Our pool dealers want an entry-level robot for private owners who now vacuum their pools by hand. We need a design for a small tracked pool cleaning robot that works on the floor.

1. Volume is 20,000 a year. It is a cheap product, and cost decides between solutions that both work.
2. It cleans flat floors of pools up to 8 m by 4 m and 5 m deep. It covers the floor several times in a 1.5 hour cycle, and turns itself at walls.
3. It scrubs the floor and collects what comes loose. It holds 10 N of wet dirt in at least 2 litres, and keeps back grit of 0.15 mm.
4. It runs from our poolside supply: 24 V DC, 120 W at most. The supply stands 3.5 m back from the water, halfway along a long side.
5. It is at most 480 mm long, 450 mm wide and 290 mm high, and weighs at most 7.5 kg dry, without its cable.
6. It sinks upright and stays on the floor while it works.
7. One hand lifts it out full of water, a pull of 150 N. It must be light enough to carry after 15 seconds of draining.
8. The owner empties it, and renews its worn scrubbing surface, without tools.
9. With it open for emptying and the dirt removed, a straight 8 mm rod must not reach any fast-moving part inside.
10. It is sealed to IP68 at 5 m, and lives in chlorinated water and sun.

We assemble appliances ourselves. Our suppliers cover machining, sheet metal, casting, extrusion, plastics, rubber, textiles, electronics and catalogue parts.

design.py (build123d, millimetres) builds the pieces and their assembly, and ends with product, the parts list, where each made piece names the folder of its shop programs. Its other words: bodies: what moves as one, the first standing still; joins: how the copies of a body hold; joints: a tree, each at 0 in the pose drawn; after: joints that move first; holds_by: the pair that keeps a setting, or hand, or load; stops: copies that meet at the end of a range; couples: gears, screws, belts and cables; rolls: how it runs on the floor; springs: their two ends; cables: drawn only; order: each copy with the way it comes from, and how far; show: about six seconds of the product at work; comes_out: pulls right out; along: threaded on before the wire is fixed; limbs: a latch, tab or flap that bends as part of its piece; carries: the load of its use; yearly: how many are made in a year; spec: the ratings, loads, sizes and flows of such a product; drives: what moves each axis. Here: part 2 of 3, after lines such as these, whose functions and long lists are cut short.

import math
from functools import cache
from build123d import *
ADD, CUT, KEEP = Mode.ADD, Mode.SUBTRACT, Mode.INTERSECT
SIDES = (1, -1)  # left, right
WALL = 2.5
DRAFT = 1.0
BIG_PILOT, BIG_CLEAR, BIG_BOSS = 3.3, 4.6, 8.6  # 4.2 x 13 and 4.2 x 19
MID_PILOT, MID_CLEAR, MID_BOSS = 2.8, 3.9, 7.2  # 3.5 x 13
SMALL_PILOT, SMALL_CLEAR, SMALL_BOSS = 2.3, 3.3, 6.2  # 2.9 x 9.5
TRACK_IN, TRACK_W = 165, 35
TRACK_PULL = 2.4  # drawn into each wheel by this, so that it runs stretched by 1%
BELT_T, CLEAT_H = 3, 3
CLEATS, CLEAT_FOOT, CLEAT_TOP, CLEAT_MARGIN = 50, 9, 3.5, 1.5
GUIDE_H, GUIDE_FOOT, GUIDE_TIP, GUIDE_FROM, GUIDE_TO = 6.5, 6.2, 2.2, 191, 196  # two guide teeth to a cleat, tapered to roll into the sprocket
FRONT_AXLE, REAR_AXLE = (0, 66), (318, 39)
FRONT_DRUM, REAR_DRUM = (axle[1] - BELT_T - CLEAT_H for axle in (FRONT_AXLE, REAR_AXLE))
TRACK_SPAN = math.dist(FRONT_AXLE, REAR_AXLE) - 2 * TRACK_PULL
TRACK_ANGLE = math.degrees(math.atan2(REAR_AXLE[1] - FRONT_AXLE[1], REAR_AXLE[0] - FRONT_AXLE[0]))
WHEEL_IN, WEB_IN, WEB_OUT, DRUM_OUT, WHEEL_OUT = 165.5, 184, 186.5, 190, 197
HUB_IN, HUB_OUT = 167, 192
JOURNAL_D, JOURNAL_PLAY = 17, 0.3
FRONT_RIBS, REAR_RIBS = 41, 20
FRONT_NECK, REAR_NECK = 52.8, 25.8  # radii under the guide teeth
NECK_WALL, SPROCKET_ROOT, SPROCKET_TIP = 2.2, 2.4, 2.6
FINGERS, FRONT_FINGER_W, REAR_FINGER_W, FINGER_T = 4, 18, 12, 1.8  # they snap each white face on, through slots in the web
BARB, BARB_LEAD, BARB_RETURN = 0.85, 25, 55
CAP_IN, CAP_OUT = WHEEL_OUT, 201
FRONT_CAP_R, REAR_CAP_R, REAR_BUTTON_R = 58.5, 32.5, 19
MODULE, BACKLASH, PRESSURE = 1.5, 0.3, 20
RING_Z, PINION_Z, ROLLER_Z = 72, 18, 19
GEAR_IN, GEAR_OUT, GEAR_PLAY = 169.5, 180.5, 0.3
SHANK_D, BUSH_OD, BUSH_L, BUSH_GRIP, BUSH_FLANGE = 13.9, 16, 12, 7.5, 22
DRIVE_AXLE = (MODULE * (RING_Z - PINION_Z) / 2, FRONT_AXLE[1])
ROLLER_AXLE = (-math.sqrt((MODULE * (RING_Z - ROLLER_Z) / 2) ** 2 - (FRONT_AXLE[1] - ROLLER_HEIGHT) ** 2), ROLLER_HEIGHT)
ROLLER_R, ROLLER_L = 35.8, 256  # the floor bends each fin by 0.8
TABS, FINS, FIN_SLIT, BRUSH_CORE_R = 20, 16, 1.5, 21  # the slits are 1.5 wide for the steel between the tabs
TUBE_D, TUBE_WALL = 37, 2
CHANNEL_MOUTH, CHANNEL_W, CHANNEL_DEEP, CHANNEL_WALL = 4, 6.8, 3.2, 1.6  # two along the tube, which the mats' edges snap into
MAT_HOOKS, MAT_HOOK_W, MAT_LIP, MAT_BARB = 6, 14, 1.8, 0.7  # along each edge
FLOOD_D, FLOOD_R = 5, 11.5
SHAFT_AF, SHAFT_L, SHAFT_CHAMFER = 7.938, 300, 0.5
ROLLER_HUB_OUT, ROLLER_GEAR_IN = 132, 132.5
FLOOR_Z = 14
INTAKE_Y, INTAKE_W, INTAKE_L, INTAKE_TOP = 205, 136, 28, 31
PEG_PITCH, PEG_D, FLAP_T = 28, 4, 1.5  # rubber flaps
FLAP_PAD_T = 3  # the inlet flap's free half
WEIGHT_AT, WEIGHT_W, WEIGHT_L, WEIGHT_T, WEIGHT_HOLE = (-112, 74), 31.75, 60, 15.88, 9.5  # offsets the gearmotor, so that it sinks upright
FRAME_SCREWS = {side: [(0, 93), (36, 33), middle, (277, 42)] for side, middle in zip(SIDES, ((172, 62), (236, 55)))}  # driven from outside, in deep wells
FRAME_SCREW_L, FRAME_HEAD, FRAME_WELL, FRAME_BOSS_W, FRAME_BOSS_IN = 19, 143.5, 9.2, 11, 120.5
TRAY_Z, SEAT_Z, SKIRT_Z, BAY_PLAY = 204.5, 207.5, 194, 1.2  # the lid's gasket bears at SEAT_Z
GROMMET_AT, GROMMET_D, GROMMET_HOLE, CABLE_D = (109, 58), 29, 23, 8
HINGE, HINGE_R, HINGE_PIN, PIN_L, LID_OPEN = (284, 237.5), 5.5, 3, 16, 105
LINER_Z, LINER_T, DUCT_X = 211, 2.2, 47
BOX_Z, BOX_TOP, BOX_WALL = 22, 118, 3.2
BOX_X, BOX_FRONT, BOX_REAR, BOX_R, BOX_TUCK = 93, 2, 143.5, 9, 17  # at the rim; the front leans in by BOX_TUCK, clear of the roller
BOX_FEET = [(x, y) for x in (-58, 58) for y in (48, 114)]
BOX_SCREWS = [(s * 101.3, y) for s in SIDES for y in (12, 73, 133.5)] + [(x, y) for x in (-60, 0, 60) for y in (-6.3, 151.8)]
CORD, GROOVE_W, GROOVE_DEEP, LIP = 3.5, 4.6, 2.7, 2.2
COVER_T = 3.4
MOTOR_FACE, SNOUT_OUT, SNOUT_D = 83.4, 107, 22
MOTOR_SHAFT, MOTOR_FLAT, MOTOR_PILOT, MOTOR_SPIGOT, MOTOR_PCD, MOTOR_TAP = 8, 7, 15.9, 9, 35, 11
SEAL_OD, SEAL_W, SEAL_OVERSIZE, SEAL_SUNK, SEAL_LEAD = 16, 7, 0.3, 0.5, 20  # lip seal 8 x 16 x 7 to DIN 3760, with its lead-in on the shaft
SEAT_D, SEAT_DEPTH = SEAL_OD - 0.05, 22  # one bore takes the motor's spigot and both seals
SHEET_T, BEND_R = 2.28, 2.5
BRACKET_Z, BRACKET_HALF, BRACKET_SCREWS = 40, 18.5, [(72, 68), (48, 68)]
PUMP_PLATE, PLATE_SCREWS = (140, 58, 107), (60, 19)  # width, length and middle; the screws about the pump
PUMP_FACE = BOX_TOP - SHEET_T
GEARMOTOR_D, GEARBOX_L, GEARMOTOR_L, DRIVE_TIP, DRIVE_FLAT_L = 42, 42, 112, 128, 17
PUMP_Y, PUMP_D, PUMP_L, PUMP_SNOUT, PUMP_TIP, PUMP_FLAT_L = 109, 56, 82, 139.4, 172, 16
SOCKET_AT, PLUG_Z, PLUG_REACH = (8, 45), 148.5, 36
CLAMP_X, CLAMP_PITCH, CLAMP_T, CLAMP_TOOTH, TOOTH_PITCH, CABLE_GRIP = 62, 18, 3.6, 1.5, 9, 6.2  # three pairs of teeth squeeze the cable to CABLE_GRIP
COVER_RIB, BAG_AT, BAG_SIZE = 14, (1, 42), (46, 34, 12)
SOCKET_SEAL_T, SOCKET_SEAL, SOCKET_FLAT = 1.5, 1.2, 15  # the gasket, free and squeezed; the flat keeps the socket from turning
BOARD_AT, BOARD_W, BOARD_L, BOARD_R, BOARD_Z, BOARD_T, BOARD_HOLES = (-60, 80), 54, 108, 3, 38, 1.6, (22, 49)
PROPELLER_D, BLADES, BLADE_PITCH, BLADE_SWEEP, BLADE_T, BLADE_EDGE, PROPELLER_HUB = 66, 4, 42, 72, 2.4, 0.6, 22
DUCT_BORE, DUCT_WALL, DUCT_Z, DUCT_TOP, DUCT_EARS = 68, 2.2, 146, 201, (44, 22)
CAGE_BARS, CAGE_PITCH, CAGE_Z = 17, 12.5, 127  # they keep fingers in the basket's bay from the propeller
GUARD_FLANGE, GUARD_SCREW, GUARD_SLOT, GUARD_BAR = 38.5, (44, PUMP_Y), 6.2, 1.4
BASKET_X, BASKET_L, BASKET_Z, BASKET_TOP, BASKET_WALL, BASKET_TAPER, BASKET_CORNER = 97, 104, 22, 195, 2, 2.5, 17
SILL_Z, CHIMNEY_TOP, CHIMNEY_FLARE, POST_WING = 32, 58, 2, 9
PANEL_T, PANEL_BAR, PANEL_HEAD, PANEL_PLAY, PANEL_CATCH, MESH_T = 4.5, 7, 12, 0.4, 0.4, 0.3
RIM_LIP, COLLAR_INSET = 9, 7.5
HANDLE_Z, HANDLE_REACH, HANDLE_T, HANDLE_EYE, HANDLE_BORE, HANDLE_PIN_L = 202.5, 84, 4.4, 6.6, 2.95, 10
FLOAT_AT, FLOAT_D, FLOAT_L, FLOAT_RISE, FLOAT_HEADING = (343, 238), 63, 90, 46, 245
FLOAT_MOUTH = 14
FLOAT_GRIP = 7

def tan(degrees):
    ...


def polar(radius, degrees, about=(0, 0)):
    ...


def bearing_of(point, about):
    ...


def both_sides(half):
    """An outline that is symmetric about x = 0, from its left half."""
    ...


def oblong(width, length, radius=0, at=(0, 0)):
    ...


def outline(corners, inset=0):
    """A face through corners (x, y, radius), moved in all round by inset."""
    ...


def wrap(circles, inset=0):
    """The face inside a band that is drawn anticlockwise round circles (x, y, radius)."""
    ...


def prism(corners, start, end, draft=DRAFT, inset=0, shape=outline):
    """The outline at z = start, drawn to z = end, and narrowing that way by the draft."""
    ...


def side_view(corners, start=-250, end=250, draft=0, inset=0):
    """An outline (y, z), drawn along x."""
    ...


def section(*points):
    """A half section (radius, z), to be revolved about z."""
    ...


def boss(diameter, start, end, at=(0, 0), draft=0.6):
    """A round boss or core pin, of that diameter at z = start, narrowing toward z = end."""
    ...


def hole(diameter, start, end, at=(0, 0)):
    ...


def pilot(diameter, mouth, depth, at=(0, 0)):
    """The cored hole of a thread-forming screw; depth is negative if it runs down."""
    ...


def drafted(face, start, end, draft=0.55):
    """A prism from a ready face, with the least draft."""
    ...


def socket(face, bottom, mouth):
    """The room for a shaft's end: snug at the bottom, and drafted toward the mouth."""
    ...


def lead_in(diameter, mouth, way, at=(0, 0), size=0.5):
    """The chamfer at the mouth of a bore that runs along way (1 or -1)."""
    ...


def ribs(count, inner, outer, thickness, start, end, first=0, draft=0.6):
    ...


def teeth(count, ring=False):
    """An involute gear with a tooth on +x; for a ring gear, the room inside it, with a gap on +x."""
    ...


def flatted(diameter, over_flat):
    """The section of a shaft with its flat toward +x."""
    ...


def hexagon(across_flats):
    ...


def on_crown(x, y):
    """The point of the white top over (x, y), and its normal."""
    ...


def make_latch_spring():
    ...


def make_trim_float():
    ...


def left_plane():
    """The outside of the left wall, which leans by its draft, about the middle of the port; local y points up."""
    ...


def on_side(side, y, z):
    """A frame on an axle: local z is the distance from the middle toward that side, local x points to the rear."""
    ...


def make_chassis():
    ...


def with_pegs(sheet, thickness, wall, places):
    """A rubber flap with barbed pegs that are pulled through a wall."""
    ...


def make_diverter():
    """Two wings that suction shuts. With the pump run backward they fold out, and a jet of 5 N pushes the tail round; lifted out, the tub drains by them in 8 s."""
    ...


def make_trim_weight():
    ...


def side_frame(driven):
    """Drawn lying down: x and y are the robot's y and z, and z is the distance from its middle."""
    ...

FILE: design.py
def axle_slots():
    """The ring that cores out a stub axle's tip round its screw boss."""
    return [boss(12.4, HUB_OUT + 1, HUB_OUT - 11.5) - boss(7.8, HUB_OUT + 1, HUB_OUT - 12, draft=-0.6)]


def make_left_frame():
    return side_frame(True)


def make_right_frame():
    with BuildPart() as frame:
        add(mirror(side_frame(False), Plane.XY, mode=Mode.PRIVATE))
    return frame.part


# Tracks, wheels and gears; drawn about their axles, with z the distance from the robot's middle, or for a track from its inner edge


def track_circles(grow):
    return [(0, 0, FRONT_DRUM + grow), (TRACK_SPAN, 0, REAR_DRUM + grow)]


def track_stations(count):
    """Frames at even steps along the belt's middle, from its nose, with x pointing outward."""
    front, rear = FRONT_DRUM + BELT_T / 2, REAR_DRUM + BELT_T / 2
    lean = math.degrees(math.asin((front - rear) / TRACK_SPAN))
    nose, run, tail = front * math.radians(90 + lean), TRACK_SPAN * math.cos(math.radians(lean)), rear * math.radians(90 - lean)
    for k in range(count):
        s = 2 * (nose + run + tail) * (k / count if 2 * k <= count else 1 - k / count)
        if s <= nose:
            angle = 180 - math.degrees(s / front)
            at = polar(front, angle)
        elif s <= nose + run:
            angle = 90 - lean
            at = polar(s - nose, -lean, polar(front, angle))
        else:
            angle = 90 - lean - math.degrees((s - nose - run) / rear)
            at = polar(rear, angle, (TRACK_SPAN, 0))
        way = 1 if 2 * k <= count else -1
        yield Pos(at[0], way * at[1]) * Rot(0, 0, way * angle)


def make_track():
    half = BELT_T / 2
    cleat = prism([(0, -CLEAT_FOOT / 2), (half, -CLEAT_FOOT / 2 + 0.8), (half + CLEAT_H, -CLEAT_TOP / 2), (half + CLEAT_H, CLEAT_TOP / 2), (half, CLEAT_FOOT / 2 - 0.8), (0, CLEAT_FOOT / 2)], CLEAT_MARGIN, TRACK_W - CLEAT_MARGIN, 0)
    guide = prism([(0, GUIDE_FOOT / 2), (-half, GUIDE_FOOT / 2), (-half - GUIDE_H, GUIDE_TIP / 2), (-half - GUIDE_H, -GUIDE_TIP / 2), (-half, -GUIDE_FOOT / 2), (0, -GUIDE_FOOT / 2)], GUIDE_FROM - TRACK_IN, GUIDE_TO - TRACK_IN, 0)
    with BuildPart() as track:
        extrude(wrap(track_circles(BELT_T)) - wrap(track_circles(0)), TRACK_W, dir=(0, 0, 1))
        add([place * cleat for place in track_stations(CLEATS)])
        add([place * guide for place in track_stations(2 * CLEATS)])
    return track.part


def wheel_body(drum_in, drum_out, neck):
    """Half section of a wheel: drum, web, and the neck that the white face stands on."""
    bore = neck - NECK_WALL
    return section((0, WEB_IN), (drum_in, WEB_IN), (drum_in + 0.25, WHEEL_IN), (drum_out - 0.25, WHEEL_IN), (drum_out, DRUM_OUT), (drum_in + 0.1, DRUM_OUT), (drum_in, WEB_OUT),
                   (neck, WEB_OUT), (neck - 0.1, WHEEL_OUT), (bore + 0.15, WHEEL_OUT), (bore, WEB_OUT), (0, WEB_OUT))


def finger_reach(neck, width):
    """How far from the axis a white face's fingers stand."""
    return math.sqrt((neck - NECK_WALL - 0.4) ** 2 - (width / 2 + 0.5) ** 2)


def finger_slots(neck, width):
    outer = finger_reach(neck, width) + 0.1
    return ribs(FINGERS, outer - FINGER_T - BARB - 0.3, outer, width + 0.6, WEB_IN - 0.1, WEB_OUT + 0.1, draft=0)


def wheel_hub():
    return boss(JOURNAL_D + 5.4, WEB_IN + 1, HUB_IN) + boss(JOURNAL_D + 5.4, WEB_IN + 1, HUB_OUT)


def wheel_bore():
    return [boss(JOURNAL_D + JOURNAL_PLAY, HUB_IN - 1, HUB_OUT + 1, draft=0.5), lead_in(JOURNAL_D + JOURNAL_PLAY, HUB_IN, 1)]


def drum_ribs(count, inner, outer, width, first=0):
    rib = prism([(inner, -width / 2), (outer, -width / 2 + 0.2), (outer, width / 2 - 0.2), (inner, width / 2)], DRUM_OUT, WHEEL_IN, 0.5)
    return [Rot(0, 0, first + 360 * k / count) * rib for k in range(count)]


def make_front_wheel():
    room, thrust = MODULE * (RING_Z / 2 + 1.25) + 0.15, DRIVE_AXLE[0]
    foot, tip = FRONT_NECK - 1, FRONT_DRUM - 0.1
    tooth = prism([(foot, -SPROCKET_ROOT / 2), (tip, -SPROCKET_TIP / 2), (tip, SPROCKET_TIP / 2), (foot, SPROCKET_ROOT / 2)], DRUM_OUT, GUIDE_TO, 0.5)
    tooth += prism(oblong(room + 1 - foot, SPROCKET_TIP, at=((room + 1 + foot) / 2, 0)), DRUM_OUT, WEB_OUT, -0.5)
    ring_gear = drafted(Face(Wire.make_circle(room + 0.7), [teeth(RING_Z, ring=True).outer_wire()]), WEB_IN, GEAR_IN)
    with BuildPart() as wheel:
        revolve(wheel_body(room, FRONT_DRUM - 1.3, FRONT_NECK), Axis.Z)
        add(wheel_hub())
        revolve(section((thrust - 1.3, WEB_IN), (thrust - 1.1, GEAR_OUT + GEAR_PLAY), (thrust + 0.4, GEAR_OUT + GEAR_PLAY), (thrust + 0.6, WEB_IN)), Axis.Z)  # this ring shuts the gears in
        add(ribs(8, JOURNAL_D / 2 + 2, 22, 1.6, WEB_IN, GEAR_IN + 3) + ribs(8, JOURNAL_D / 2 + 2, FRONT_NECK - 1, 1.8, WEB_OUT, HUB_OUT - 0.3, 22.5))
        add(wheel_bore() + finger_slots(FRONT_NECK, FRONT_FINGER_W), mode=CUT)
        sprocket = [Rot(0, 0, 360 * (k + 0.5) / FRONT_RIBS) * tooth for k in range(FRONT_RIBS)]  # it drives the track's guide teeth
        add([*drum_ribs(FRONT_RIBS, FRONT_DRUM - 2.4, FRONT_DRUM - 0.03, 3.2, 180 / FRONT_RIBS), *sprocket, ring_gear])
    return wheel.part


def make_rear_wheel():
    with BuildPart() as wheel:
        revolve(wheel_body(REAR_DRUM - 4.6, REAR_DRUM - 2.2, REAR_NECK), Axis.Z)
        add(drum_ribs(REAR_RIBS, REAR_DRUM - 3.4, REAR_DRUM - 0.03, 3.4))
        add(wheel_hub())
        add(ribs(FINGERS, JOURNAL_D / 2 + 2, REAR_DRUM - 3.6, 1.8, WEB_IN + 0.5, HUB_IN + 2, 180 / FINGERS))
        add(wheel_bore() + finger_slots(REAR_NECK, REAR_FINGER_W), mode=CUT)
    return wheel.part


CREST_Z = WEB_IN - BARB / tan(BARB_RETURN)


def cap_fingers(neck, width):
    """Each hooks behind the web, with a ramp each way: it bends by 0.75 over 13.6, a strain of 1%."""
    r, root, tip = finger_reach(neck, width), CAP_IN + 1.5, CREST_Z - (BARB + 0.1) / tan(BARB_LEAD)
    side = [(r - FINGER_T - 0.5, root), (r - FINGER_T - 0.5, CAP_IN), (r - FINGER_T, CAP_IN - 0.8), (r - FINGER_T + 0.3, tip), (r - 0.1, tip), (r + BARB, CREST_Z), (r, WEB_IN), (r, root)]
    finger = (Plane.XZ * prism(side, -width, width, 0)) & prism(oblong(2 * neck, width, at=(neck, 0)), root, tip, 1)
    return [Rot(0, 0, 360 * k / FINGERS) * finger for k in range(FINGERS)]


def make_front_cap():
    r, root = FRONT_CAP_R, FRONT_NECK - NECK_WALL
    with BuildPart() as cap:
        revolve(section((0, CAP_IN + 1.2), (root - 4.6, CAP_IN + 1), (root - 4.2, CAP_IN), (r, CAP_IN), (r - 0.2, CAP_OUT - 0.5, 1.2), (r - 4, CAP_OUT - 0.5, 1), (r - 5.5, CAP_OUT - 1.1, 1), (2, CAP_OUT - 0.6), (1.5, CAP_OUT - 1), (0, CAP_OUT - 1)), Axis.Z)
        add(cap_fingers(FRONT_NECK, FRONT_FINGER_W))
    return cap.part


def make_rear_cap():
    r, b = REAR_CAP_R, REAR_BUTTON_R
    face = [(r, CAP_IN), (r - 0.2, CAP_OUT - 0.5, 1.2), (r - 3.5, CAP_OUT - 0.5, 1), (b + 2, CAP_OUT - 2.2), (b + 0.4, CAP_OUT - 2.2), (b, CAP_OUT - 0.2, 0.6), (8, CAP_OUT), (7.5, CAP_OUT - 0.5), (0, CAP_OUT - 0.5)]
    with BuildPart() as cap:
        revolve(section((0, CAP_IN + 1.4), (b - 2.2, CAP_IN + 1.4), (b - 1.6, CAP_IN), *face), Axis.Z)
        add(cap_fingers(REAR_NECK, REAR_FINGER_W))
    return cap.part


def stem_gear(count, start, shaft, depth):
    """A gear on a hollow shank, which runs in a bush and takes a shaft's end in its socket."""
    with BuildPart() as gear:
        extrude(Pos(0, 0, GEAR_IN) * teeth(count), GEAR_OUT - GEAR_IN, dir=(0, 0, 1))
        add(boss(SHANK_D, GEAR_IN, start, draft=0.55))
        add([socket(shaft, start + depth, start - 1), lead_in(MOTOR_SHAFT + 0.6, start, 1)], mode=CUT)
        core = MODULE * (count / 2 - 1.25) - 2.4
        revolve(section((0, start + depth + 2), (3.7, start + depth + 2), (4.2, GEAR_IN + 2.5), (core - 0.1, GEAR_IN + 2.5), (core, GEAR_OUT), (0, GEAR_OUT)), Axis.Z, mode=CUT)
    return gear.part


def make_drive_pinion():
    start = DRIVE_TIP - DRIVE_FLAT_L + 0.5
    return stem_gear(PINION_Z, start, flatted(MOTOR_SHAFT, MOTOR_FLAT), DRIVE_TIP - start + 0.3)


def make_roller_gear():
    return stem_gear(ROLLER_Z, ROLLER_GEAR_IN, outline(hexagon(SHAFT_AF)), SHAFT_L / 2 - ROLLER_GEAR_IN + 0.3)


# Roller


def channels(outset=0):
    """The rooms of the tube's two channels, in section."""
    middle = TUBE_D / 2 - TUBE_WALL - CHANNEL_DEEP / 2
    return [outline(oblong(CHANNEL_DEEP + 2 * outset, CHANNEL_W + 2 * outset, at=(s * middle, 0))) for s in SIDES]


def tube_section():
    disc, bore = (Face(Wire.make_circle(TUBE_D / 2 - inset)) for inset in (0, TUBE_WALL))
    mouths = [outline(oblong(2 * TUBE_WALL + 2, CHANNEL_MOUTH, at=(s * TUBE_D / 2, 0))) for s in SIDES]
    return disc - (bore - channels(CHANNEL_WALL)) - channels() - mouths


def make_roller_tube():
    with BuildPart() as tube:
        extrude(tube_section(), ROLLER_L / 2, both=True)
    return tube.part


def make_brush_mat():
    """Two of them wrap the tube, and pull off it by hand when they are worn."""
    tab, ledge, edge = ROLLER_L / TABS, TUBE_D / 2 - TUBE_WALL - 0.05, CHANNEL_MOUTH / 2 - MAT_LIP - 0.05
    back = edge + MAT_LIP
    lip = [(BRUSH_CORE_R - 1, edge), (BRUSH_CORE_R - 1, back), (ledge, back), (ledge, back + MAT_BARB), (ledge - 2.6, back - 0.5), (ledge - 2.6, edge)]
    fin = [(BRUSH_CORE_R - 0.5, -1), (ROLLER_R, -0.55), (ROLLER_R, 0.55), (BRUSH_CORE_R - 0.5, 1)]
    hooks = [(ROLLER_L - 24 - MAT_HOOK_W) * k / (MAT_HOOKS - 1) + 12 - ROLLER_L / 2 for k in range(MAT_HOOKS)]
    with BuildPart() as mat:
        with BuildSketch(Plane.XZ):
            Circle(BRUSH_CORE_R)
            Circle(TUBE_D / 2, mode=CUT)
            add(outline(oblong(2 * ROLLER_R, ROLLER_R, at=(0, ROLLER_R / 2 + edge))), mode=KEEP)
        extrude(amount=ROLLER_L / 2, both=True)
        add([Plane.XZ * prism([(s * x, z) for x, z in lip], y, y + MAT_HOOK_W, 0) for s in SIDES for y in hooks])
        tabs = [Plane.XZ * prism(fin, k * tab + FIN_SLIT / 2, (k + 1) * tab - FIN_SLIT / 2, 0) for k in range(-TABS // 2, TABS // 2)]
        add([Rot(0, -360 * (k + 0.5) / FINS, 0) * one for k in range(FINS // 2) for one in tabs])
    return mat.part


def make_roller_hub():
    end, plug = ROLLER_L / 2, TUBE_D - 2 * TUBE_WALL - 0.2
    with BuildPart() as hub:
        revolve(section((0, end), (BRUSH_CORE_R, end), (BRUSH_CORE_R - 0.1, ROLLER_HUB_OUT, 0.8), (BRUSH_CORE_R - 2.2, ROLLER_HUB_OUT), (BRUSH_CORE_R - 2.4, end + 2.2), (6.8, end + 2.2), (6.6, ROLLER_HUB_OUT), (0, ROLLER_HUB_OUT)), Axis.Z)
        add(boss(plug, end, end - 10) - boss(plug - 4, end - 11, end))
        add(ribs(2, 9, plug / 2 + 1, CHANNEL_W + 2 * CHANNEL_WALL + 0.2, end, end - 11, draft=-0.6), mode=CUT)  # the tube's channels drive it by these slots
        add(boss(13.4, end, end - 10))
        add(ribs(4, 6, plug / 2 - 1, 1.6, end, end - 9, 45))
        add([hole(FLOOD_D, end - 1, ROLLER_HUB_OUT, (0, s * FLOOD_R)) for s in SIDES], mode=CUT)  # the tube floods and drains by these
        add([socket(outline(hexagon(SHAFT_AF + 0.1)), end, end + way) for way in (-11, 5)], mode=CUT)
    return hub.part


def make_cross_shaft():
    corner = SHAFT_AF / math.sqrt(3)
    with BuildPart() as shaft:
        extrude(outline(hexagon(SHAFT_AF)), SHAFT_L / 2, both=True)
        tip = SHAFT_AF / 2 - SHAFT_CHAMFER
        ends = [(tip, SHAFT_L / 2), (corner + 0.5, SHAFT_L / 2 - (corner + 0.5 - tip))]
        revolve(section((0, SHAFT_L / 2), *ends, *[(r, -z) for r, z in ends[::-1]], (0, -SHAFT_L / 2)), Axis.Z, mode=KEEP)
    return shaft.part


# Motor unit and pump


def box_rim():
    return oblong(2 * BOX_X, BOX_REAR - BOX_FRONT, BOX_R, (0, (BOX_FRONT + BOX_REAR) / 2))


def box_body(inset):
    lean = (BOX_TOP - BOX_Z) * tan(DRAFT)
    x, front, rear = BOX_X - lean, BOX_FRONT + BOX_TUCK, BOX_REAR - lean
    low = outline(oblong(2 * x, rear - front, BOX_R, (0, (front + rear) / 2)), inset)
    return Solid.make_loft([Pos(0, 0, BOX_Z + inset) * low.outer_wire(), Pos(0, 0, BOX_TOP) * outline(box_rim(), inset).outer_wire()], ruled=True)


FLANGE = 2 * LIP + GROOVE_W - BOX_WALL  # how far the sealing flange stands out
GROOVE_MID = BOX_WALL - LIP - GROOVE_W / 2


def box_ears(start, end, width=MID_BOSS, inward=5):
    """An ear from each of the cover's screws in to the wall."""
    for x, y in BOX_SCREWS:
        heading = (0 if x > 0 else 180) if abs(x) > BOX_X else (90 if y > BOX_REAR else 270)
        r = width / 2
        yield Pos(x, y) * Rot(0, 0, heading) * prism([(r, -r, r - 0.2), (r, r, r - 0.2), (-inward, r), (-inward, -r)], start, end, 0.6)


def motor_screws():
    return [polar(MOTOR_PCD / 2, 45 + 90 * k) for k in range(4)]


def snout_bore(mouth, stock=0):
    """The seat of a motor's spigot and its two lip seals. It is moulded with stock, and bored through."""
    return boss(SEAT_D - 2 * stock, mouth - SEAT_DEPTH, mouth + 1, draft=-0.55 * bool(stock)) + lead_in(SEAL_OD, mouth, -1, size=0.5)


def board_posts():
    return [(BOARD_AT[0] + i * BOARD_HOLES[0], BOARD_AT[1] + j * BOARD_HOLES[1]) for i in SIDES for j in SIDES]


@cache
def make_motor_box(stock=0):
    floor, drive = BOX_Z + BOX_WALL, on_side(1, *DRIVE_AXLE)
    under = BOX_TOP - GROOVE_DEEP - 3
    with BuildPart() as box:
        add(box_body(0))
        add(prism(box_rim(), BOX_TOP, under, DRAFT, -FLANGE))
        add([*box_ears(BOX_TOP, BOX_TOP - 12.8), *box_ears(under + 1, 84, 2.6, 16)])
        add(drive * boss(SNOUT_D, SNOUT_OUT, BOX_X - BOX_WALL, draft=-0.6))
        add(box_body(BOX_WALL), mode=CUT)
        add([boss(10, BOX_Z + 1, FLOOR_Z + WALL, at) + boss(BIG_BOSS, floor - 1, 30.6, at) for at in BOX_FEET])
        add([boss(SMALL_BOSS + 0.3, floor - 1, BOARD_Z, at) for at in board_posts()] + [boss(MID_BOSS + 0.4, floor - 1, BRACKET_Z, at) for at in BRACKET_SCREWS])
        add([prism(oblong(2.2, BOX_REAR - BOX_FRONT - BOX_TUCK - 4, at=(x, (BOX_FRONT + BOX_TUCK + BOX_REAR) / 2 - 0.5)), floor - 1, floor + 6) for x in (BAG_AT[0] - 25, BAG_AT[0] + 25)])  # floor ribs
        add(prism(oblong(2.6, 16, at=(BAG_AT[0] - 24.6, DRIVE_AXLE[0])), floor - 1, DRIVE_AXLE[1] - GEARMOTOR_D / 2 - 0.1, 0.6))  # the gearmotor's tail lies on this
        pocket = oblong(BAG_SIZE[0] + 1, BAG_SIZE[1] + 1, 3, BAG_AT)
        add(prism(pocket, floor - 1, floor + 14, DRAFT, -2.2) - prism(pocket, floor, floor + 15, -0.6))  # the gearmotor shuts the desiccant in here
        groove = prism(box_rim(), BOX_TOP, BOX_TOP - GROOVE_DEEP, 1, GROOVE_MID - GROOVE_W / 2) - prism(box_rim(), BOX_TOP, BOX_TOP - 4, -1, GROOVE_MID + GROOVE_W / 2)
        holes = [pilot(BIG_PILOT, FLOOR_Z + WALL, 11.7, at) for at in BOX_FEET] + [pilot(SMALL_PILOT, BOARD_Z, floor - BOARD_Z, at) for at in board_posts()]
        holes += [pilot(MID_PILOT, BOX_TOP, -11, at) for at in BOX_SCREWS] + [pilot(MID_PILOT, BRACKET_Z, floor - BRACKET_Z, at) for at in BRACKET_SCREWS]
        add([groove, *holes, drive * snout_bore(SNOUT_OUT, stock)], mode=CUT)
    return box.part


def motor_holes(at):
    """Diameter and place of the holes for a motor's spigot and screws."""
    return [(MOTOR_PILOT + 0.3, at)] + [(3.3, (at[0] + x, at[1] + y)) for x, y in motor_screws()]


def bracket_foot():
    """The foot's plan, from where the bend begins."""
    (x, y), bend, front = BRACKET_SCREWS[1], MOTOR_FACE - BEND_R, DRIVE_AXLE[0] - BRACKET_HALF
    rear = DRIVE_AXLE[0] + BRACKET_HALF
    return [(bend, rear), (bend - 2, rear, 1.2), (bend - 2, y + 7, 3), (x - 7, y + 7, 3), (x - 7, front, 3), (bend, front)]


def make_gearmotor_bracket():
    """It carries the gearmotor on blind bosses, so that no screw passes the box's wall."""
    y, z = DRIVE_AXLE
    bend, start = MOTOR_FACE - BEND_R, BRACKET_Z + SHEET_T + BEND_R
    upright = [(y - BRACKET_HALF, start), (y + BRACKET_HALF, start), (y + BRACKET_HALF, z + BRACKET_HALF, 3), (y - BRACKET_HALF, z + BRACKET_HALF, 3)]
    with BuildPart() as bracket:
        add(prism(bracket_foot(), BRACKET_Z, BRACKET_Z + SHEET_T, 0))
        revolve(Plane.YZ.offset(bend) * outline(oblong(2 * BRACKET_HALF, SHEET_T, at=(y, BRACKET_Z + SHEET_T / 2))), Axis((bend, 0, start), (0, -1, 0)), 90)
        add(side_view(upright, MOTOR_FACE, MOTOR_FACE + SHEET_T))
        add([Plane.YZ * hole(d, MOTOR_FACE - 1, MOTOR_FACE + 3, at) for d, at in motor_holes(DRIVE_AXLE)], mode=CUT)
        add([hole(MID_CLEAR, BRACKET_Z - 1, BRACKET_Z + 3, at) for at in BRACKET_SCREWS], mode=CUT)
    return bracket.part


def plate_screws():
    return [(i * PLATE_SCREWS[0], PUMP_Y + j * PLATE_SCREWS[1]) for i in SIDES for j in SIDES]


def plate_plan():
    """The pump plate's outline, and its holes."""
    width, length, middle = PUMP_PLATE
    return oblong(width, length, 4, (0, middle)), motor_holes((0, PUMP_Y)) + [(MID_CLEAR, at) for at in plate_screws()]


def make_pump_plate():
    """It carries the pump motor on blind bosses, and spreads its 17 W under the wetted cover, which they pass with 25 K."""
    edge, holes = plate_plan()
    with BuildPart() as plate:
        extrude(outline(edge), SHEET_T, dir=(0, 0, 1))
        add([hole(d, 0, SHEET_T, at) for d, at in holes], mode=CUT)
    return plate.part


def duct_posts():
    return [(i * DUCT_EARS[0], PUMP_Y + j * DUCT_EARS[1]) for i in SIDES for j in SIDES]


CLAMP_Z = PLUG_Z + CABLE_GRIP / 2 + CLAMP_TOOTH


def clamp_screws():
    return [(CLAMP_X, SOCKET_AT[1] + s * CLAMP_PITCH / 2) for s in SIDES]


def make_box_cover(stock=0):
    top = BOX_TOP + COVER_T
    with BuildPart() as cover:
        add([prism(box_rim(), BOX_TOP, top, DRAFT, -FLANGE), *box_ears(BOX_TOP, top, MID_BOSS + 0.8)])
        add(prism(box_rim(), BOX_TOP, BOX_TOP - 3, 3, BOX_WALL + 0.4) - prism(box_rim(), BOX_TOP, BOX_TOP - 4, -3, BOX_WALL + 2.4))  # locating lip
        add([prism(oblong(2 * BOX_X, 2.5, at=(0, y)), top, top + COVER_RIB, 0.6) for y in (20, 72)])  # ribs against 5 m of water
        add([prism(oblong(2.5, BOX_REAR - BOX_FRONT, at=(x, (BOX_FRONT + BOX_REAR) / 2)), top, top + COVER_RIB - 0.5, 0.6) for x in (-DUCT_EARS[0], DUCT_EARS[0])])
        add(boss(SNOUT_D, PUMP_SNOUT, top - 1, (0, PUMP_Y), -0.6))
        add(Pos(0, PUMP_Y) * Compound(ribs(4, SNOUT_D / 2 - 3, MOTOR_PCD / 2 + 6, 11.6, top - 1, top + 2, 45, 3)))  # these roof the motor screws' heads
        add([boss(MID_BOSS, DUCT_Z, top - 1, at, -0.6) for at in duct_posts()] + [boss(MID_BOSS + 0.6, PUMP_FACE + 16.5, top - 1, at, -0.6) for at in plate_screws()])
        add([boss(BIG_BOSS, CLAMP_Z, top - 1, at, -0.6) for at in clamp_screws()])
        add([prism(oblong(2 * (CLAMP_X - DUCT_EARS[0]), 2.2, at=at), top, top + COVER_RIB - 1, 0.6) for at in clamp_screws()])
        add([prism(oblong(2.2, CLAMP_PITCH, at=(CLAMP_X + k * TOOTH_PITCH, SOCKET_AT[1])), PLUG_Z - CABLE_GRIP / 2, top - 1, -0.6) for k in (-1, 0, 1)])  # the clamp presses the cable onto these edges
        add(prism(oblong(2 * TOOTH_PITCH, 2, at=(CLAMP_X, SOCKET_AT[1])), PLUG_Z - CABLE_D / 2 - 1.5, top - 1, -0.6))
        holes = [pilot(MID_PILOT, DUCT_Z, top + 1 - DUCT_Z, at) for at in duct_posts()] + [pilot(BIG_PILOT, CLAMP_Z, top + 1 - CLAMP_Z, at) for at in clamp_screws()]
        holes += [hole(MID_CLEAR, BOX_TOP - 1, top + 1, at) for at in BOX_SCREWS] + [drafted(Pos(*SOCKET_AT) * flatted(16.2, SOCKET_FLAT + 0.2), BOX_TOP - 1, top + 1, 0)]
        holes += [pilot(MID_PILOT, BOX_TOP, 11.8, at) for at in plate_screws()]
        holes += [Pos(0, PUMP_Y) * pocket for pocket in ribs(4, SNOUT_D / 2 + 0.5, MOTOR_PCD / 2 + 3.4, 6.8, BOX_TOP - 0.1, BOX_TOP + 2.8, 45, 3)]
        add(holes + [Pos(0, PUMP_Y) * snout_bore(PUMP_SNOUT, stock)], mode=CUT)
    return cover.part


def make_cable_clamp():
    """Its teeth and the cover's hold the wet cable to about 230 N; the robot, full of water, weighs 150."""
    with BuildPart() as clamp:
        add(prism(oblong(2 * TOOTH_PITCH + 6, CLAMP_PITCH + 10, 4.5), 0, CLAMP_T))
        add([prism(oblong(2.4, CLAMP_PITCH - BIG_BOSS - 0.6 if k == 0 else CLAMP_PITCH, at=(k * TOOTH_PITCH, 0)), 0, -CLAMP_TOOTH, 4) for k in (-1, 0, 1)])
        add([boss(BIG_CLEAR, -1, CLAMP_T + 1, (0, s * CLAMP_PITCH / 2), -0.6) for s in SIDES], mode=CUT)
    return clamp.part


def make_control_board():
    with BuildPart() as board:
        with BuildSketch():
            RectangleRounded(BOARD_W, BOARD_L, BOARD_R)
            with GridLocations(2 * BOARD_HOLES[0], 2 * BOARD_HOLES[1], 2, 2):
                Circle(3.2 / 2, mode=CUT)
        extrude(amount=BOARD_T)
    return board.part


def blade(low=-BLADE_T / 2, high=BLADE_T / 2, floor=None, trim=0, outer=PROPELLER_D / 2):
    """A right-handed screw blade, about z = 0. It thins alike toward both edges, since it runs both ways."""
    sections = []
    for k in range(-2, 3):
        angle = k * (BLADE_SWEEP - trim) / 4
        z, inner = BLADE_PITCH * angle / 360, PROPELLER_HUB / 2 - 1
        share = 1 - (1 - BLADE_EDGE / BLADE_T) * (k / 2) ** 2
        bottom, top = z + low * share if floor is None else floor, z + high * share
        sections.append(Rot(0, 0, angle) * section((inner, bottom), (outer, bottom), (outer, top), (inner, top)).outer_wire())
    return Solid.make_loft(sections)


BLADE_Z = PUMP_FLAT_L / 2 + 1  # over the propeller's underside


def make_propeller():
    top, r = PUMP_FLAT_L + 2.5, PROPELLER_HUB / 2
    with BuildPart() as propeller:
        revolve(section((0, 0), (6.3, 0), (6.5, PUMP_FLAT_L), (r - 2.2, PUMP_FLAT_L), (r - 2, 0), (r, 0), (r - 0.17, top, 2.5), (0, top)), Axis.Z)
        with PolarLocations(0, BLADES):
            add(Pos(0, 0, BLADE_Z) * blade())
        add([socket(flatted(MOTOR_SHAFT, MOTOR_FLAT), PUMP_FLAT_L, -1), hole(3.3, 0, top + 1), lead_in(MOTOR_SHAFT + 0.3, 0, 1)], mode=CUT)
    return propeller.part


DUCT_MOUTH = DUCT_BORE / 2 - 0.4  # the bore's radius at the top, after its draft


def make_pump_duct():
    r, m, t, top = DUCT_BORE / 2 + 0.1, DUCT_MOUTH, DUCT_WALL, DUCT_TOP
    bar = prism(oblong(t + 0.3, 2.6, at=(r + 5.3 + t / 2, 0)), DUCT_Z, CAGE_Z, 0.6)
    with BuildPart() as duct:
        revolve(section((r + 5, DUCT_Z), (r + 5 + t + 0.6, DUCT_Z), (r + 5 + t + 0.5, DUCT_Z + 1), (r + t, DUCT_Z + 7, 6), (m + t - 0.1, top), (m, top), (r, DUCT_Z + 6, 8)), Axis.Z)
        add([Rot(0, 0, 90 + CAGE_PITCH * (k - CAGE_BARS // 2)) * bar for k in range(CAGE_BARS)])
        for x, y in duct_posts():
            reach = math.hypot(x, y - PUMP_Y)
            ear = [(reach + 4.5, -4.5, 4.2), (reach + 4.5, 4.5, 4.2), (r + 5.3, 6), (r + 5.3, -6)]
            add(Rot(0, 0, bearing_of((x, y), (0, PUMP_Y))) * (prism(ear, DUCT_Z, DUCT_Z + 2.6) - hole(MID_CLEAR, DUCT_Z - 1, DUCT_Z + 4, (reach, 0))))
    return duct.part


def make_propeller_guard():
    """Screwed to the shell's tray, with its spigot in the duct; no opening passes a child's finger."""
    outer, low, reach = DUCT_MOUTH - 0.1, DUCT_TOP - 5, GUARD_SCREW[0]
    inner = outer - 2
    with BuildPart() as guard:
        revolve(section((inner + 0.15, low), (outer - 0.6, low), (outer - 0.1, low + 1.5), (outer, TRAY_Z), (GUARD_FLANGE, TRAY_Z), (GUARD_FLANGE - 0.1, SEAT_Z), (inner + 0.1, SEAT_Z), (inner, TRAY_Z)), Axis.Z)
        for k in (1, 2, 3):
            r = inner - k * (GUARD_SLOT + GUARD_BAR)
            revolve(section((r, TRAY_Z), (r + GUARD_BAR, TRAY_Z), (r + GUARD_BAR - 0.1, SEAT_Z), (r + 0.1, SEAT_Z)), Axis.Z)
        add([boss(2 * (inner - 4 * GUARD_SLOT - 3 * GUARD_BAR), TRAY_Z, SEAT_Z), *ribs(6, 1, inner + 1, GUARD_BAR, TRAY_Z, SEAT_Z - 0.3, 30)])
        for s in SIDES:
            add(prism([(s * (outer + 2), -5), (s * (reach + 4), -4, 3.5), (s * (reach + 4), 4, 3.5), (s * (outer + 2), 5)], TRAY_Z, SEAT_Z - 0.3))
            add(hole(SMALL_CLEAR + 0.4, TRAY_Z - 1, SEAT_Z, (s * reach, 0)), mode=CUT)
    return guard.part

# Filter basket; drawn about its own upright axis


def basket_plan(inset=0):
    x, y, corner = BASKET_X - inset, BASKET_L / 2 - inset, BASKET_CORNER - inset * (1 - tan(22.5))
    return both_sides([(x - corner, -y), (x, corner - y), (x, y - corner), (x - corner, y)])


def basket_body(inset, bottom):
    return prism(basket_plan(), BASKET_TOP, bottom, BASKET_TAPER, inset)


def basket_screws():
    out = 1.8 / math.sqrt(2) - BASKET_CORNER / 2
    return [(i * (BASKET_X + out), j * (BASKET_L / 2 + out)) for i in SIDES for j in SIDES]


def basket_sides():
    """Heading, distance and half width at the top, of each of the four sides."""
    return [(90 * k, *((BASKET_L / 2, BASKET_X - BASKET_CORNER), (BASKET_X, BASKET_L / 2 - BASKET_CORNER))[k % 2]) for k in range(4)]


SIDE_TAPER = tan(BASKET_TAPER) * tan(22.5)  # how a side narrows toward the floor
FLAP_PEGS = [(k * 2 * PEG_PITCH, INTAKE_L / 2 - 2.5) for k in (-1, 0, 1)]


def make_basket():
    floor, w = BASKET_Z + BASKET_WALL, BASKET_WALL
    chimney = oblong(INTAKE_W + 4.6, INTAKE_L + 4.6, 8.3)
    with BuildPart() as basket:
        add(basket_body(0, BASKET_Z))
        add(prism(oblong(2 * BASKET_X, BASKET_L, 12), BASKET_TOP, BASKET_TOP - w, BASKET_TAPER))
        add([boss(SMALL_BOSS, BASKET_TOP - 1, BASKET_TOP - 10, at) for at in basket_screws()])
        add(basket_body(w, floor), mode=CUT)
        for heading, reach, half in basket_sides():
            top, sill = half - POST_WING, half - POST_WING - (BASKET_TOP - SILL_Z) * SIDE_TAPER
            window = Plane.XZ * prism([(-sill, SILL_Z, 8), (sill, SILL_Z, 8), (top, BASKET_TOP + 1), (-top, BASKET_TOP + 1)], reach - 14, reach + 2, 0)
            add(Rot(0, 0, heading) * window, mode=CUT)
            foot = reach - (BASKET_TOP - floor) * tan(BASKET_TAPER) - w - PANEL_T - 0.5
            add(Rot(0, 0, heading) * prism(oblong(2 * sill, 1.6, at=(0, 0.8 - foot)), floor, floor + 5))  # holds a panel's foot
        add(prism(chimney, BASKET_Z, CHIMNEY_TOP, DRAFT, -w))
        add([prism(chimney, BASKET_Z, CHIMNEY_TOP - w), prism(chimney, BASKET_Z, BASKET_Z + CHIMNEY_FLARE + 0.5, 45, -CHIMNEY_FLARE)], mode=CUT)
        holes = [prism(oblong(INTAKE_W - 2, INTAKE_L - 6, 5, (0, -4)), CHIMNEY_TOP - w - 1, CHIMNEY_TOP + 1, 0)]
        holes += [hole(PEG_D, CHIMNEY_TOP - w - 1, CHIMNEY_TOP + 1, at) for at in FLAP_PEGS]
        add(holes + [pilot(SMALL_PILOT, BASKET_TOP, -8.3, at) for at in basket_screws()], mode=CUT)
    return basket.part


def make_inlet_flap():
    """Its thin half is the hinge; its thick half keeps it from being pressed through the mouth when the pump runs backward."""
    width, length = INTAKE_W + 7, INTAKE_L + 7
    with BuildPart() as flap:
        add(with_pegs(oblong(width, length, 8), FLAP_T, BASKET_WALL, FLAP_PEGS))
        add(prism(oblong(width, length / 2, 8, (0, -length / 4)), FLAP_T, FLAP_PAD_T, 30, 0.5))
    return flap.part


PANEL_H = (BASKET_TOP - PANEL_PLAY - BASKET_Z - BASKET_WALL) / math.cos(math.radians(BASKET_TAPER))


def panel_plan(half):
    top = half - BASKET_WALL * tan(22.5) - 0.3
    low = top - PANEL_H * SIDE_TAPER
    return [(low, 0), (top, PANEL_H), (-top, PANEL_H), (-low, 0)]


def mesh_plan(half):
    (low, _), (top, _) = panel_plan(half)[:2]
    return [(low - 2.5, 2.5, 2), (top - 2.8, PANEL_H - 8, 2), (2.8 - top, PANEL_H - 8, 2), (2.5 - low, 2.5, 2)]


def filter_panel(half, columns):
    """A ribbed frame, moulded over its mesh; z = 0 is its outside. The flow presses it onto the posts, the sill and the rim's lip."""
    (low, _), (top, _) = panel_plan(half)[:2]
    rows = 3
    with BuildPart() as panel:
        add(prism(panel_plan(half), PANEL_T, 0))
        width, height = lambda y: 2 * (low + (top - low) * y / PANEL_H - PANEL_BAR) + 2.4, (PANEL_H - PANEL_BAR - PANEL_HEAD + 2.4) / rows
        cells = []
        for i in range(columns):
            for j in range(rows):
                y0, y1 = PANEL_BAR + j * height, PANEL_BAR + (j + 1) * height - 2.4
                left, right = (lambda y, k=k, s=s: width(y) * (k / columns - 0.5) + s * 1.2 for k, s in ((i, 1), (i + 1, -1)))
                cells.append(prism([(left(y0), y0, 1.5), (right(y0), y0, 1.5), (right(y1), y1, 1.5), (left(y1), y1, 1.5)], PANEL_T + 1, -1, -3))
        add(cells + [prism(mesh_plan(half), PANEL_T - MESH_T, PANEL_T + 1, 0)], mode=CUT)
    return panel.part


def filter_mesh(half):
    with BuildPart() as mesh:
        extrude(outline(mesh_plan(half)), MESH_T, dir=(0, 0, 1))
    return mesh.part


def make_long_panel():
    return filter_panel(basket_sides()[0][2], 4)


def make_short_panel():
    return filter_panel(basket_sides()[1][2], 2)


def make_long_mesh():
    return filter_mesh(basket_sides()[0][2])


def make_short_mesh():
    return filter_mesh(basket_sides()[1][2])


def make_basket_rim():
    """A lip outside each panel's head takes the flow; pushed in past the catch, a panel tilts and lifts out."""
    top, opening, w = BASKET_TOP + WALL, COLLAR_INSET + BASKET_WALL, BASKET_WALL
    drop, back = BASKET_TOP - PANEL_PLAY - PANEL_CATCH, w + PANEL_T
    with BuildPart() as rim:
        add([prism(oblong(2 * BASKET_X, BASKET_L, 12), BASKET_TOP, top), prism(basket_plan(), top, SEAT_Z, 0.6, COLLAR_INSET)])
        add(prism(basket_plan(), BASKET_TOP - 1, SEAT_Z + 1, -0.6, opening + 0.2), mode=CUT)
        for heading, reach, half in basket_sides():
            lip = prism(oblong(2 * (half - POST_WING) - 0.6, w - 0.1, at=(0, (w - 0.1) / 2 - reach)), BASKET_TOP, BASKET_TOP - RIM_LIP, 1.5)
            catch = side_view([(back - reach - 0.3, BASKET_TOP), (back - reach + 1.1, drop), (back - reach + 1.5, drop), (back - reach + 2.9, BASKET_TOP)], -5, 5)
            add([Rot(0, 0, heading) * lip, Rot(0, 0, heading) * catch])
        add([prism(oblong(2.2, 7, at=(i * 56, j * (BASKET_L / 2 - opening - 3))), BASKET_TOP, HANDLE_Z - HANDLE_T / 2) for i in SIDES for j in SIDES])  # the handle lies on these
        add([handle_plane() * hole(HINGE_PIN + 0.2, -BASKET_L / 2, BASKET_L / 2), *[hole(SMALL_CLEAR, BASKET_TOP - 1, top + 1, at) for at in basket_screws()]], mode=CUT)
    return rim.part


HANDLE_HALF = BASKET_L / 2 - COLLAR_INSET - BASKET_WALL - 0.5


def handle_plane():
    return Plane((0, 0, HANDLE_Z), x_dir=(1, 0, 0), z_dir=(0, -1, 0))


def make_basket_handle():
    """Drawn folded down, about its pins."""
    half, leg = HANDLE_HALF, 8
    bow = [(0, -half), (HANDLE_REACH, -half, 16), (HANDLE_REACH, half, 16), (0, half), (0, half - leg), (HANDLE_REACH - 11, half - leg, 8), (HANDLE_REACH - 11, leg - half, 8), (0, leg - half)]
    with BuildPart() as handle:
        add([prism(bow, 0, way * HANDLE_T / 2, 3) for way in SIDES])
        add([Plane.XZ * hole(HANDLE_EYE, s * (half - leg), s * half) for s in SIDES])
        add(Plane.XZ * hole(HANDLE_BORE, -half, half), mode=CUT)
    return handle.part


def float_dome(inset):
    with BuildPart() as dome:
        with BuildSketch():
            Ellipse(FLOAT_L / 2 - inset, FLOAT_D / 2 - inset)
            Rectangle(FLOAT_L + 2, FLOAT_D, align=(Align.CENTER, Align.MIN), mode=KEEP)
        revolve(axis=Axis.X, revolution_arc=180)
    return dome.part


def make_float_half():
    """Two of them are welded together round the cable, and shut in two rooms of air."""
    walls = [prism(oblong(FLOAT_L + 4, 1.8, at=(0, s * (FLOAT_MOUTH / 2 + 1.5))), 0, FLOAT_D / 2, -0.5) for s in SIDES]
    pins = [(s * 24, s * 15) for s in SIDES]
    sockets = [(x, -y) for x, y in pins]
    grips = [prism(oblong(1.8, FLOAT_MOUTH + 3, at=(s * 20, 0)), 0, FLOAT_D / 2, -0.5) for s in SIDES]
    with BuildPart() as half:
        add(float_dome(0))
        add(float_dome(2.2) - walls - grips - [boss(6, 0, FLOAT_D / 2, at, -0.6) for at in pins + sockets], mode=CUT)
        add([boss(3, 0, -3, at, 2) for at in pins])
        add([boss(3.1, 0, 16, at, 0.6) for at in sockets], mode=CUT)
        add([Plane.YZ * hole(FLOAT_GRIP, -FLOAT_L, FLOAT_L), *[Plane.YZ * hole(FLOAT_MOUTH, s * FLOAT_L / 3, s * FLOAT_L) for s in SIDES]], mode=CUT)
    return half.part


# Bought parts


def pan_screw(d, length, head, high, pointed=True):
    tip = [(0.1 * d, -length), (d / 2, 0.8 * d - length)] if pointed else [(0.38 * d, -length), (d / 2, 0.12 * d - length)]
    with BuildPart() as screw:
        revolve(section((0, -length), *tip, (d / 2, 0), (head / 2, 0), (head / 2, 0.55 * high), (0.33 * head, high), (0, high)), Axis.Z)
        with BuildSketch(Plane.XY.offset(high)):
            Rectangle(0.5 * head, 0.12 * head)
            Rectangle(0.12 * head, 0.5 * head)
        extrude(amount=-0.5 * high, mode=CUT)
    return screw.part


def ring(bore, outside, width):
    with BuildPart() as part:
        with BuildSketch():
            Circle(outside / 2)
            Circle(bore / 2, mode=CUT)
        extrude(amount=width)
    return part.part


def grooved_pin(length):
    with BuildPart() as pin:
        r = HINGE_PIN / 2
        revolve(section((0, -length), (r - 0.35, -length), (r, 0.9 - length), (r, 0), (2.6, 0), (2.2, 1.5, 1.4), (0, 1.8)), Axis.Z)
        with BuildSketch():
            with PolarLocations(r, 3):
                Rectangle(0.6, 0.6, rotation=45)  # grooves, whose ridges are squeezed into the hole's wall
        extrude(amount=-length, mode=CUT)
    return pin.part


def make_bush():
    with BuildPart() as bush:
        revolve(section((7, 1 - BUSH_L), (BUSH_OD / 2 - 0.46, 1 - BUSH_L), (BUSH_OD / 2, 1.8 - BUSH_L), (BUSH_OD / 2, 0), (BUSH_FLANGE / 2, 0), (BUSH_FLANGE / 2, 1), (7.3, 1), (7, 0.7)), Axis.Z)
    return bush.part


def make_lip_seal():
    r, h, w = MOTOR_SHAFT / 2, (SEAL_OD + SEAL_OVERSIZE - MOTOR_SHAFT) / 2, SEAL_W
    case = [(0.93, 0), (1, 0.1), (1, 0.9), (0.93, 1), (0.76, 1), (0.72, 0.95), (0.72, 0.28)]
    lip = [(0.3, 0.28), (0.25, 0.42), (0.3, 0.56), (0.41, 0.66), (0.3, 0.76), (0.36, 0.8), (0.36, 0.88), (0.3, 0.95), (0.23, 0.95), (0, 0.72), (0.205, 0.28), (0.22, 0)]
    with BuildPart() as seal:
        revolve(section(*[(r + a * h, b * w) for a, b in case], *[(r + a * w, b * w) for a, b in lip]), Axis.Z)
    return seal.part


def make_cover_seal():
    """The O-ring as it lies in its groove, before the cover squeezes it."""
    path = outline(box_rim(), GROOVE_MID).outer_wire()
    with BuildPart() as seal:
        with BuildSketch(Plane(path @ 0, z_dir=path % 0)):
            Circle(CORD / 2)
        sweep(path=path)
    return seal.part


def motor_case(diameter, length, joints):
    """The face lies on z = 0, the shaft points to +z."""
    with BuildPart() as motor:
        with BuildSketch():
            Circle(diameter / 2)
        extrude(amount=-length)
        chamfer(motor.edges().filter_by(GeomType.CIRCLE), 0.8)
        add([Pos(0, 0, -z) * ring(diameter - 0.8, diameter + 1, 0.6) for z in joints], mode=CUT)
        add(hole(MOTOR_PILOT, 0, MOTOR_SPIGOT))
        chamfer(motor.edges().group_by(Axis.Z)[-1], 0.8)
        add([hole(3, -MOTOR_TAP, 1, at) for at in motor_screws()] + [hole(MOTOR_SHAFT + 0.2, -10, MOTOR_SPIGOT + 1)], mode=CUT)
    return motor.part


def motor_shaft(tip, flat, tapped=0):
    """Its tip and the end of its flat are ramped, so that the seals' lips pass unhurt."""
    r, x = MOTOR_SHAFT / 2, MOTOR_FLAT - MOTOR_SHAFT / 2
    with BuildPart() as shaft:
        revolve(section((0, -9.8), (r, -9.8), (r, tip - 0.75 / tan(SEAL_LEAD)), (r - 0.75, tip), (0, tip)), Axis.Z)
        add(Plane.XZ * prism([(x, tip + 1), (x, tip - flat), (x + 2, tip - flat - 2 / tan(SEAL_LEAD)), (x + 2, tip + 1)], -r, r, 0), mode=CUT)
        if tapped:
            add(hole(3, tip - tapped, tip + 1), mode=CUT)
    return shaft.part


def make_gearmotor():
    with BuildPart() as motor:
        add(motor_case(GEARMOTOR_D, GEARMOTOR_L, (9, GEARBOX_L, GEARMOTOR_L - 14)))
        with Locations((8, 0, -GEARMOTOR_L - 1)):
            Box(5, 15, 4)  # encoder plug
        with Locations((-10, 6, -GEARMOTOR_L - 1), (-10, -6, -GEARMOTOR_L - 1)):
            Box(3.8, 0.5, 5)  # terminals
    return motor.part


def make_pump_motor():
    with BuildPart() as motor:
        add(motor_case(PUMP_D, PUMP_L, (8, PUMP_L - 14)))
        with Locations((-PUMP_D / 2, 5, 8 - PUMP_L + 14), (-PUMP_D / 2, -5, 8 - PUMP_L + 14)):
            Box(4, 0.8, 4.8)  # terminals
    return motor.part


def make_power_socket():
    """z = 0 is the cover's outside."""
    with BuildPart() as socket:
        revolve(section((0, -16), (5.5, -16), (5.5, -11), (8, -11), (8, SOCKET_SEAL), (11, SOCKET_SEAL), (11, 4), (8, 4), (8, 15), (5.5, 15), (5.5, 6), (0, 6)), Axis.Z)
        with Locations((5.5, 0, 10.5)):
            Box(2, 2, 9)  # key
        add(prism(oblong(4, 16, at=(SOCKET_FLAT - 6, 0)), -12, SOCKET_SEAL, 0), mode=CUT)
    return socket.part


def make_socket_nut():
    with BuildPart() as nut:
        extrude(outline(hexagon(20)), 4, dir=(0, 0, 1))
        Cylinder(8, 10, mode=CUT)
    return nut.part


def make_power_plug():
    height = PLUG_Z - BOX_TOP - COVER_T
    with BuildPart() as plug:
        revolve(section((0, 6.2), (5.3, 6.2), (5.3, 15), (8, 15), (8, 5), (10.5, 5), (10.5, 19), (7.5, 20), (7.5, height + 7, 4), (0, height + 7)), Axis.Z)
        with Locations((5.5, 0, 10.4)):
            Box(2.4, 2.4, 9.2, mode=CUT)  # keyway
        add(Pos(0, 0, height) * (Plane.YZ * boss(13, 0, PLUG_REACH, draft=2)))
    return plug.part


def make_desiccant():
    with BuildPart() as bag:
        Box(*BAG_SIZE, align=(Align.CENTER, Align.CENTER, Align.MIN))
        fillet(bag.edges(), 4)
    return bag.part


# Placing


def axle(side, at, angle=0):
    """The place of a piece that is drawn about an axle, turned by angle from the rear toward the top."""
    return Plane((0, *at), x_dir=(0, *polar(1, angle)), z_dir=(side, 0, 0)).location


def headed(point, way=(0, 0, 1)):
    """The place of a screw that bears on that point, with its head toward way."""
    return Plane(point, z_dir=way).location


def meshing(centre, count, mate, mate_count, mate_angle, inside=False):
    """The angle at which a gear's teeth lie in its mate's gaps."""
    line = bearing_of(centre, mate)
    phase = (line - mate_angle) * mate_count / 360
    return line - phase * 360 / count if inside else line + 180 - (0.5 - phase) * 360 / count


def panel_place(heading, reach):
    floor = BASKET_Z + BASKET_WALL
    foot = reach - (BASKET_TOP - floor) * tan(BASKET_TAPER) - BASKET_WALL
    return Pos(0, INTAKE_Y) * Rot(0, 0, heading) * Plane((0, -foot, floor), x_dir=(-1, 0, 0), z_dir=(0, 1, tan(BASKET_TAPER))).location


WHEEL_ANGLE = TRACK_ANGLE + 180
PINION_ANGLE = meshing(DRIVE_AXLE, PINION_Z, FRONT_AXLE, RING_Z, WHEEL_ANGLE, inside=True)
ROLLER_ANGLES = [meshing(ROLLER_AXLE, ROLLER_Z, FRONT_AXLE, RING_Z, WHEEL_ANGLE, inside=True) + 360 * k / ROLLER_Z for k in range(ROLLER_Z)]
ROLLER_ANGLE = min(ROLLER_ANGLES, key=lambda angle: abs(math.remainder(angle, 360 / FINS)))  # it stands between two rows of fins
COVER_TOP, LINER_FLOOR, PROPELLER_Z = BOX_TOP + COVER_T, LINER_Z + LINER_T, PUMP_TIP - PUMP_FLAT_L
DOWN = (0, 0, -1)
DRIVE, PUMP, BASKET = axle(1, DRIVE_AXLE), Pos(0, PUMP_Y), Pos(0, INTAKE_Y)
SNOUTS = [(DRIVE, SNOUT_OUT), (PUMP, PUMP_SNOUT)]
MOTOR_HEADS = [place * Pos(*at, face + SHEET_T) for place, face in ((DRIVE, MOTOR_FACE), (PUMP, PUMP_FACE)) for at in motor_screws()]
AXLE_ENDS = [axle(s, at) * Pos(0, 0, HUB_OUT + 0.4) for at in (FRONT_AXLE, REAR_AXLE) for s in SIDES]
PANELS = [panel_place(heading, reach) for heading, reach, _ in basket_sides()]
GROMMET_SEAT, GROMMET_WAY = on_crown(*GROMMET_AT)
FLOAT_WAY = Vector(*polar(math.cos(math.radians(FLOAT_RISE)), FLOAT_HEADING), math.sin(math.radians(FLOAT_RISE)))
FLOAT_CENTRE = Vector(*FLOAT_AT, math.hypot(FLOAT_L * FLOAT_WAY.Z, FLOAT_D * math.cos(math.radians(FLOAT_RISE))) / 2)
FLOAT_UP = Vector(*polar(1, FLOAT_HEADING + 90), 0)

if __name__ == "__main__":
    long, big, mid, small = pan_screw(4.2, FRAME_SCREW_L, 8, 3.4), pan_screw(4.2, 13, 8, 3.4), pan_screw(3.5, 13, 6.6, 2.9), pan_screw(2.9, 9.5, 5.5, 2.4)
    machine_screw, axle_washer = pan_screw(3, 12, 5.6, 2.4, False), ring(5.3, 20, 1.2)
    track, front_wheel, rear_wheel, front_cap, rear_cap = make_track(), make_front_wheel(), make_rear_wheel(), make_front_cap(), make_rear_cap()
    roller_gear, roller_hub, brush_mat, bush = make_roller_gear(), make_roller_hub(), make_brush_mat(), make_bush()
    long_panel, short_panel, long_mesh, short_mesh = make_long_panel(), make_short_panel(), make_long_mesh(), make_short_mesh()
    spring, trim_float, float_half, lip_seal = make_latch_spring(), make_trim_float(), make_float_half(), make_lip_seal()
    hinge_pin, handle_pin = grooved_pin(PIN_L), grooved_pin(HANDLE_PIN_L)
    roller = axle(1, ROLLER_AXLE, ROLLER_ANGLE)
    assembly = Compound(children=[
        Location() * make_chassis(),  # Chassis-1
        left_plane().location * make_diverter(),  # Diverter-1
        Pos(*WEIGHT_AT, FLOOR_Z + WALL) * make_trim_weight(),  # Trim weight-1
        Pos(*WEIGHT_AT, FLOOR_Z + WALL + WEIGHT_T) * axle_washer,  # Weight washer-1
        Pos(*WEIGHT_AT, FLOOR_Z + WALL + WEIGHT_T + 1.2) * big,  # Weight screw-1
        Plane.YZ.location * make_left_frame(),  # Left side frame-1
        Plane.YZ.location * make_right_frame(),  # Right side frame-1
        *[axle(s, at) * Pos(0, 0, GEAR_IN - 1.4) * bush for s, at in ((1, ROLLER_AXLE), (-1, ROLLER_AXLE), (1, DRIVE_AXLE))],  # Bush
        *[headed((s * FRAME_HEAD, y, z), (s, 0, 0)) * long for s in SIDES for y, z in FRAME_SCREWS[s]],  # Frame screw
        *[axle(s, FRONT_AXLE, TRACK_ANGLE) * Pos(TRACK_PULL, 0, TRACK_IN) * track for s in SIDES],  # Track
        *[axle(s, FRONT_AXLE, WHEEL_ANGLE) * front_wheel for s in SIDES],  # Front wheel
        *[axle(s, REAR_AXLE) * rear_wheel for s in SIDES],  # Rear wheel
        *[axle(s, FRONT_AXLE, WHEEL_ANGLE) * front_cap for s in SIDES],  # Front wheel cap
        *[axle(s, REAR_AXLE) * rear_cap for s in SIDES],  # Rear wheel cap
        *[place * axle_washer for place in AXLE_ENDS],  # Axle washer
        *[place * Pos(0, 0, 1.2) * big for place in AXLE_ENDS],  # Axle screw
        axle(1, DRIVE_AXLE, PINION_ANGLE) * make_drive_pinion(),  # Drive pinion-1
        *[axle(s, ROLLER_AXLE, ROLLER_ANGLE) * roller_gear for s in SIDES],  # Roller gear
        roller * make_cross_shaft(),  # Cross shaft-1
        roller * make_roller_tube(),  # Roller tube-1
        *[axle(s, ROLLER_AXLE, ROLLER_ANGLE) * roller_hub for s in SIDES],  # Roller hub
        *[roller * Rot(s * 90, 0, 0) * brush_mat for s in SIDES],  # Brush mat
        Location() * make_motor_box(),  # Motor box-1
        Location() * make_box_cover(),  # Motor box cover-1
        Pos(0, 0, BOX_TOP - GROOVE_DEEP + CORD / 2) * make_cover_seal(),  # Cover O-ring-1
        *[headed((*at, COVER_TOP)) * mid for at in BOX_SCREWS],  # Cover screw
        *[headed((*at, FLOOR_Z), DOWN) * big for at in BOX_FEET],  # Foot screw
        Location() * make_gearmotor_bracket(),  # Gearmotor bracket-1
        *[headed((*at, BRACKET_Z + SHEET_T)) * mid for at in BRACKET_SCREWS],  # Bracket screw
        Pos(0, 0, PUMP_FACE) * make_pump_plate(),  # Pump plate-1
        *[headed((*at, PUMP_FACE), DOWN) * mid for at in plate_screws()],  # Plate screw
        DRIVE * Pos(0, 0, MOTOR_FACE) * make_gearmotor(),  # Gearmotor-1
        axle(1, DRIVE_AXLE, PINION_ANGLE) * Pos(0, 0, MOTOR_FACE) * motor_shaft(DRIVE_TIP - MOTOR_FACE, DRIVE_FLAT_L),  # Gearmotor shaft-1
        PUMP * Pos(0, 0, PUMP_FACE) * make_pump_motor(),  # Pump motor-1
        PUMP * Pos(0, 0, PUMP_FACE) * motor_shaft(PUMP_TIP - PUMP_FACE, PUMP_FLAT_L, MOTOR_TAP),  # Pump motor shaft-1
        *[place * machine_screw for place in MOTOR_HEADS],  # Motor screw, thread lock
        *[place * Pos(0, 0, mouth - SEAL_SUNK - k * SEAL_W) * lip_seal for place, mouth in SNOUTS for k in (2, 1)],  # Lip seal
        Pos(*BOARD_AT, BOARD_Z) * make_control_board(),  # Control board-1
        *[headed((*at, BOARD_Z + BOARD_T)) * small for at in board_posts()],  # Board screw
        Pos(*BAG_AT, BOX_Z + BOX_WALL) * make_desiccant(),  # Desiccant bag-1
        Pos(*SOCKET_AT, COVER_TOP) * make_power_socket(),  # Power socket-1
        Pos(*SOCKET_AT, COVER_TOP) * ring(16, 22, SOCKET_SEAL_T),  # Socket seal-1
        Pos(*SOCKET_AT, BOX_TOP - 4) * make_socket_nut(),  # Socket nut-1
        Pos(*SOCKET_AT, COVER_TOP) * make_power_plug(),  # Power plug-1
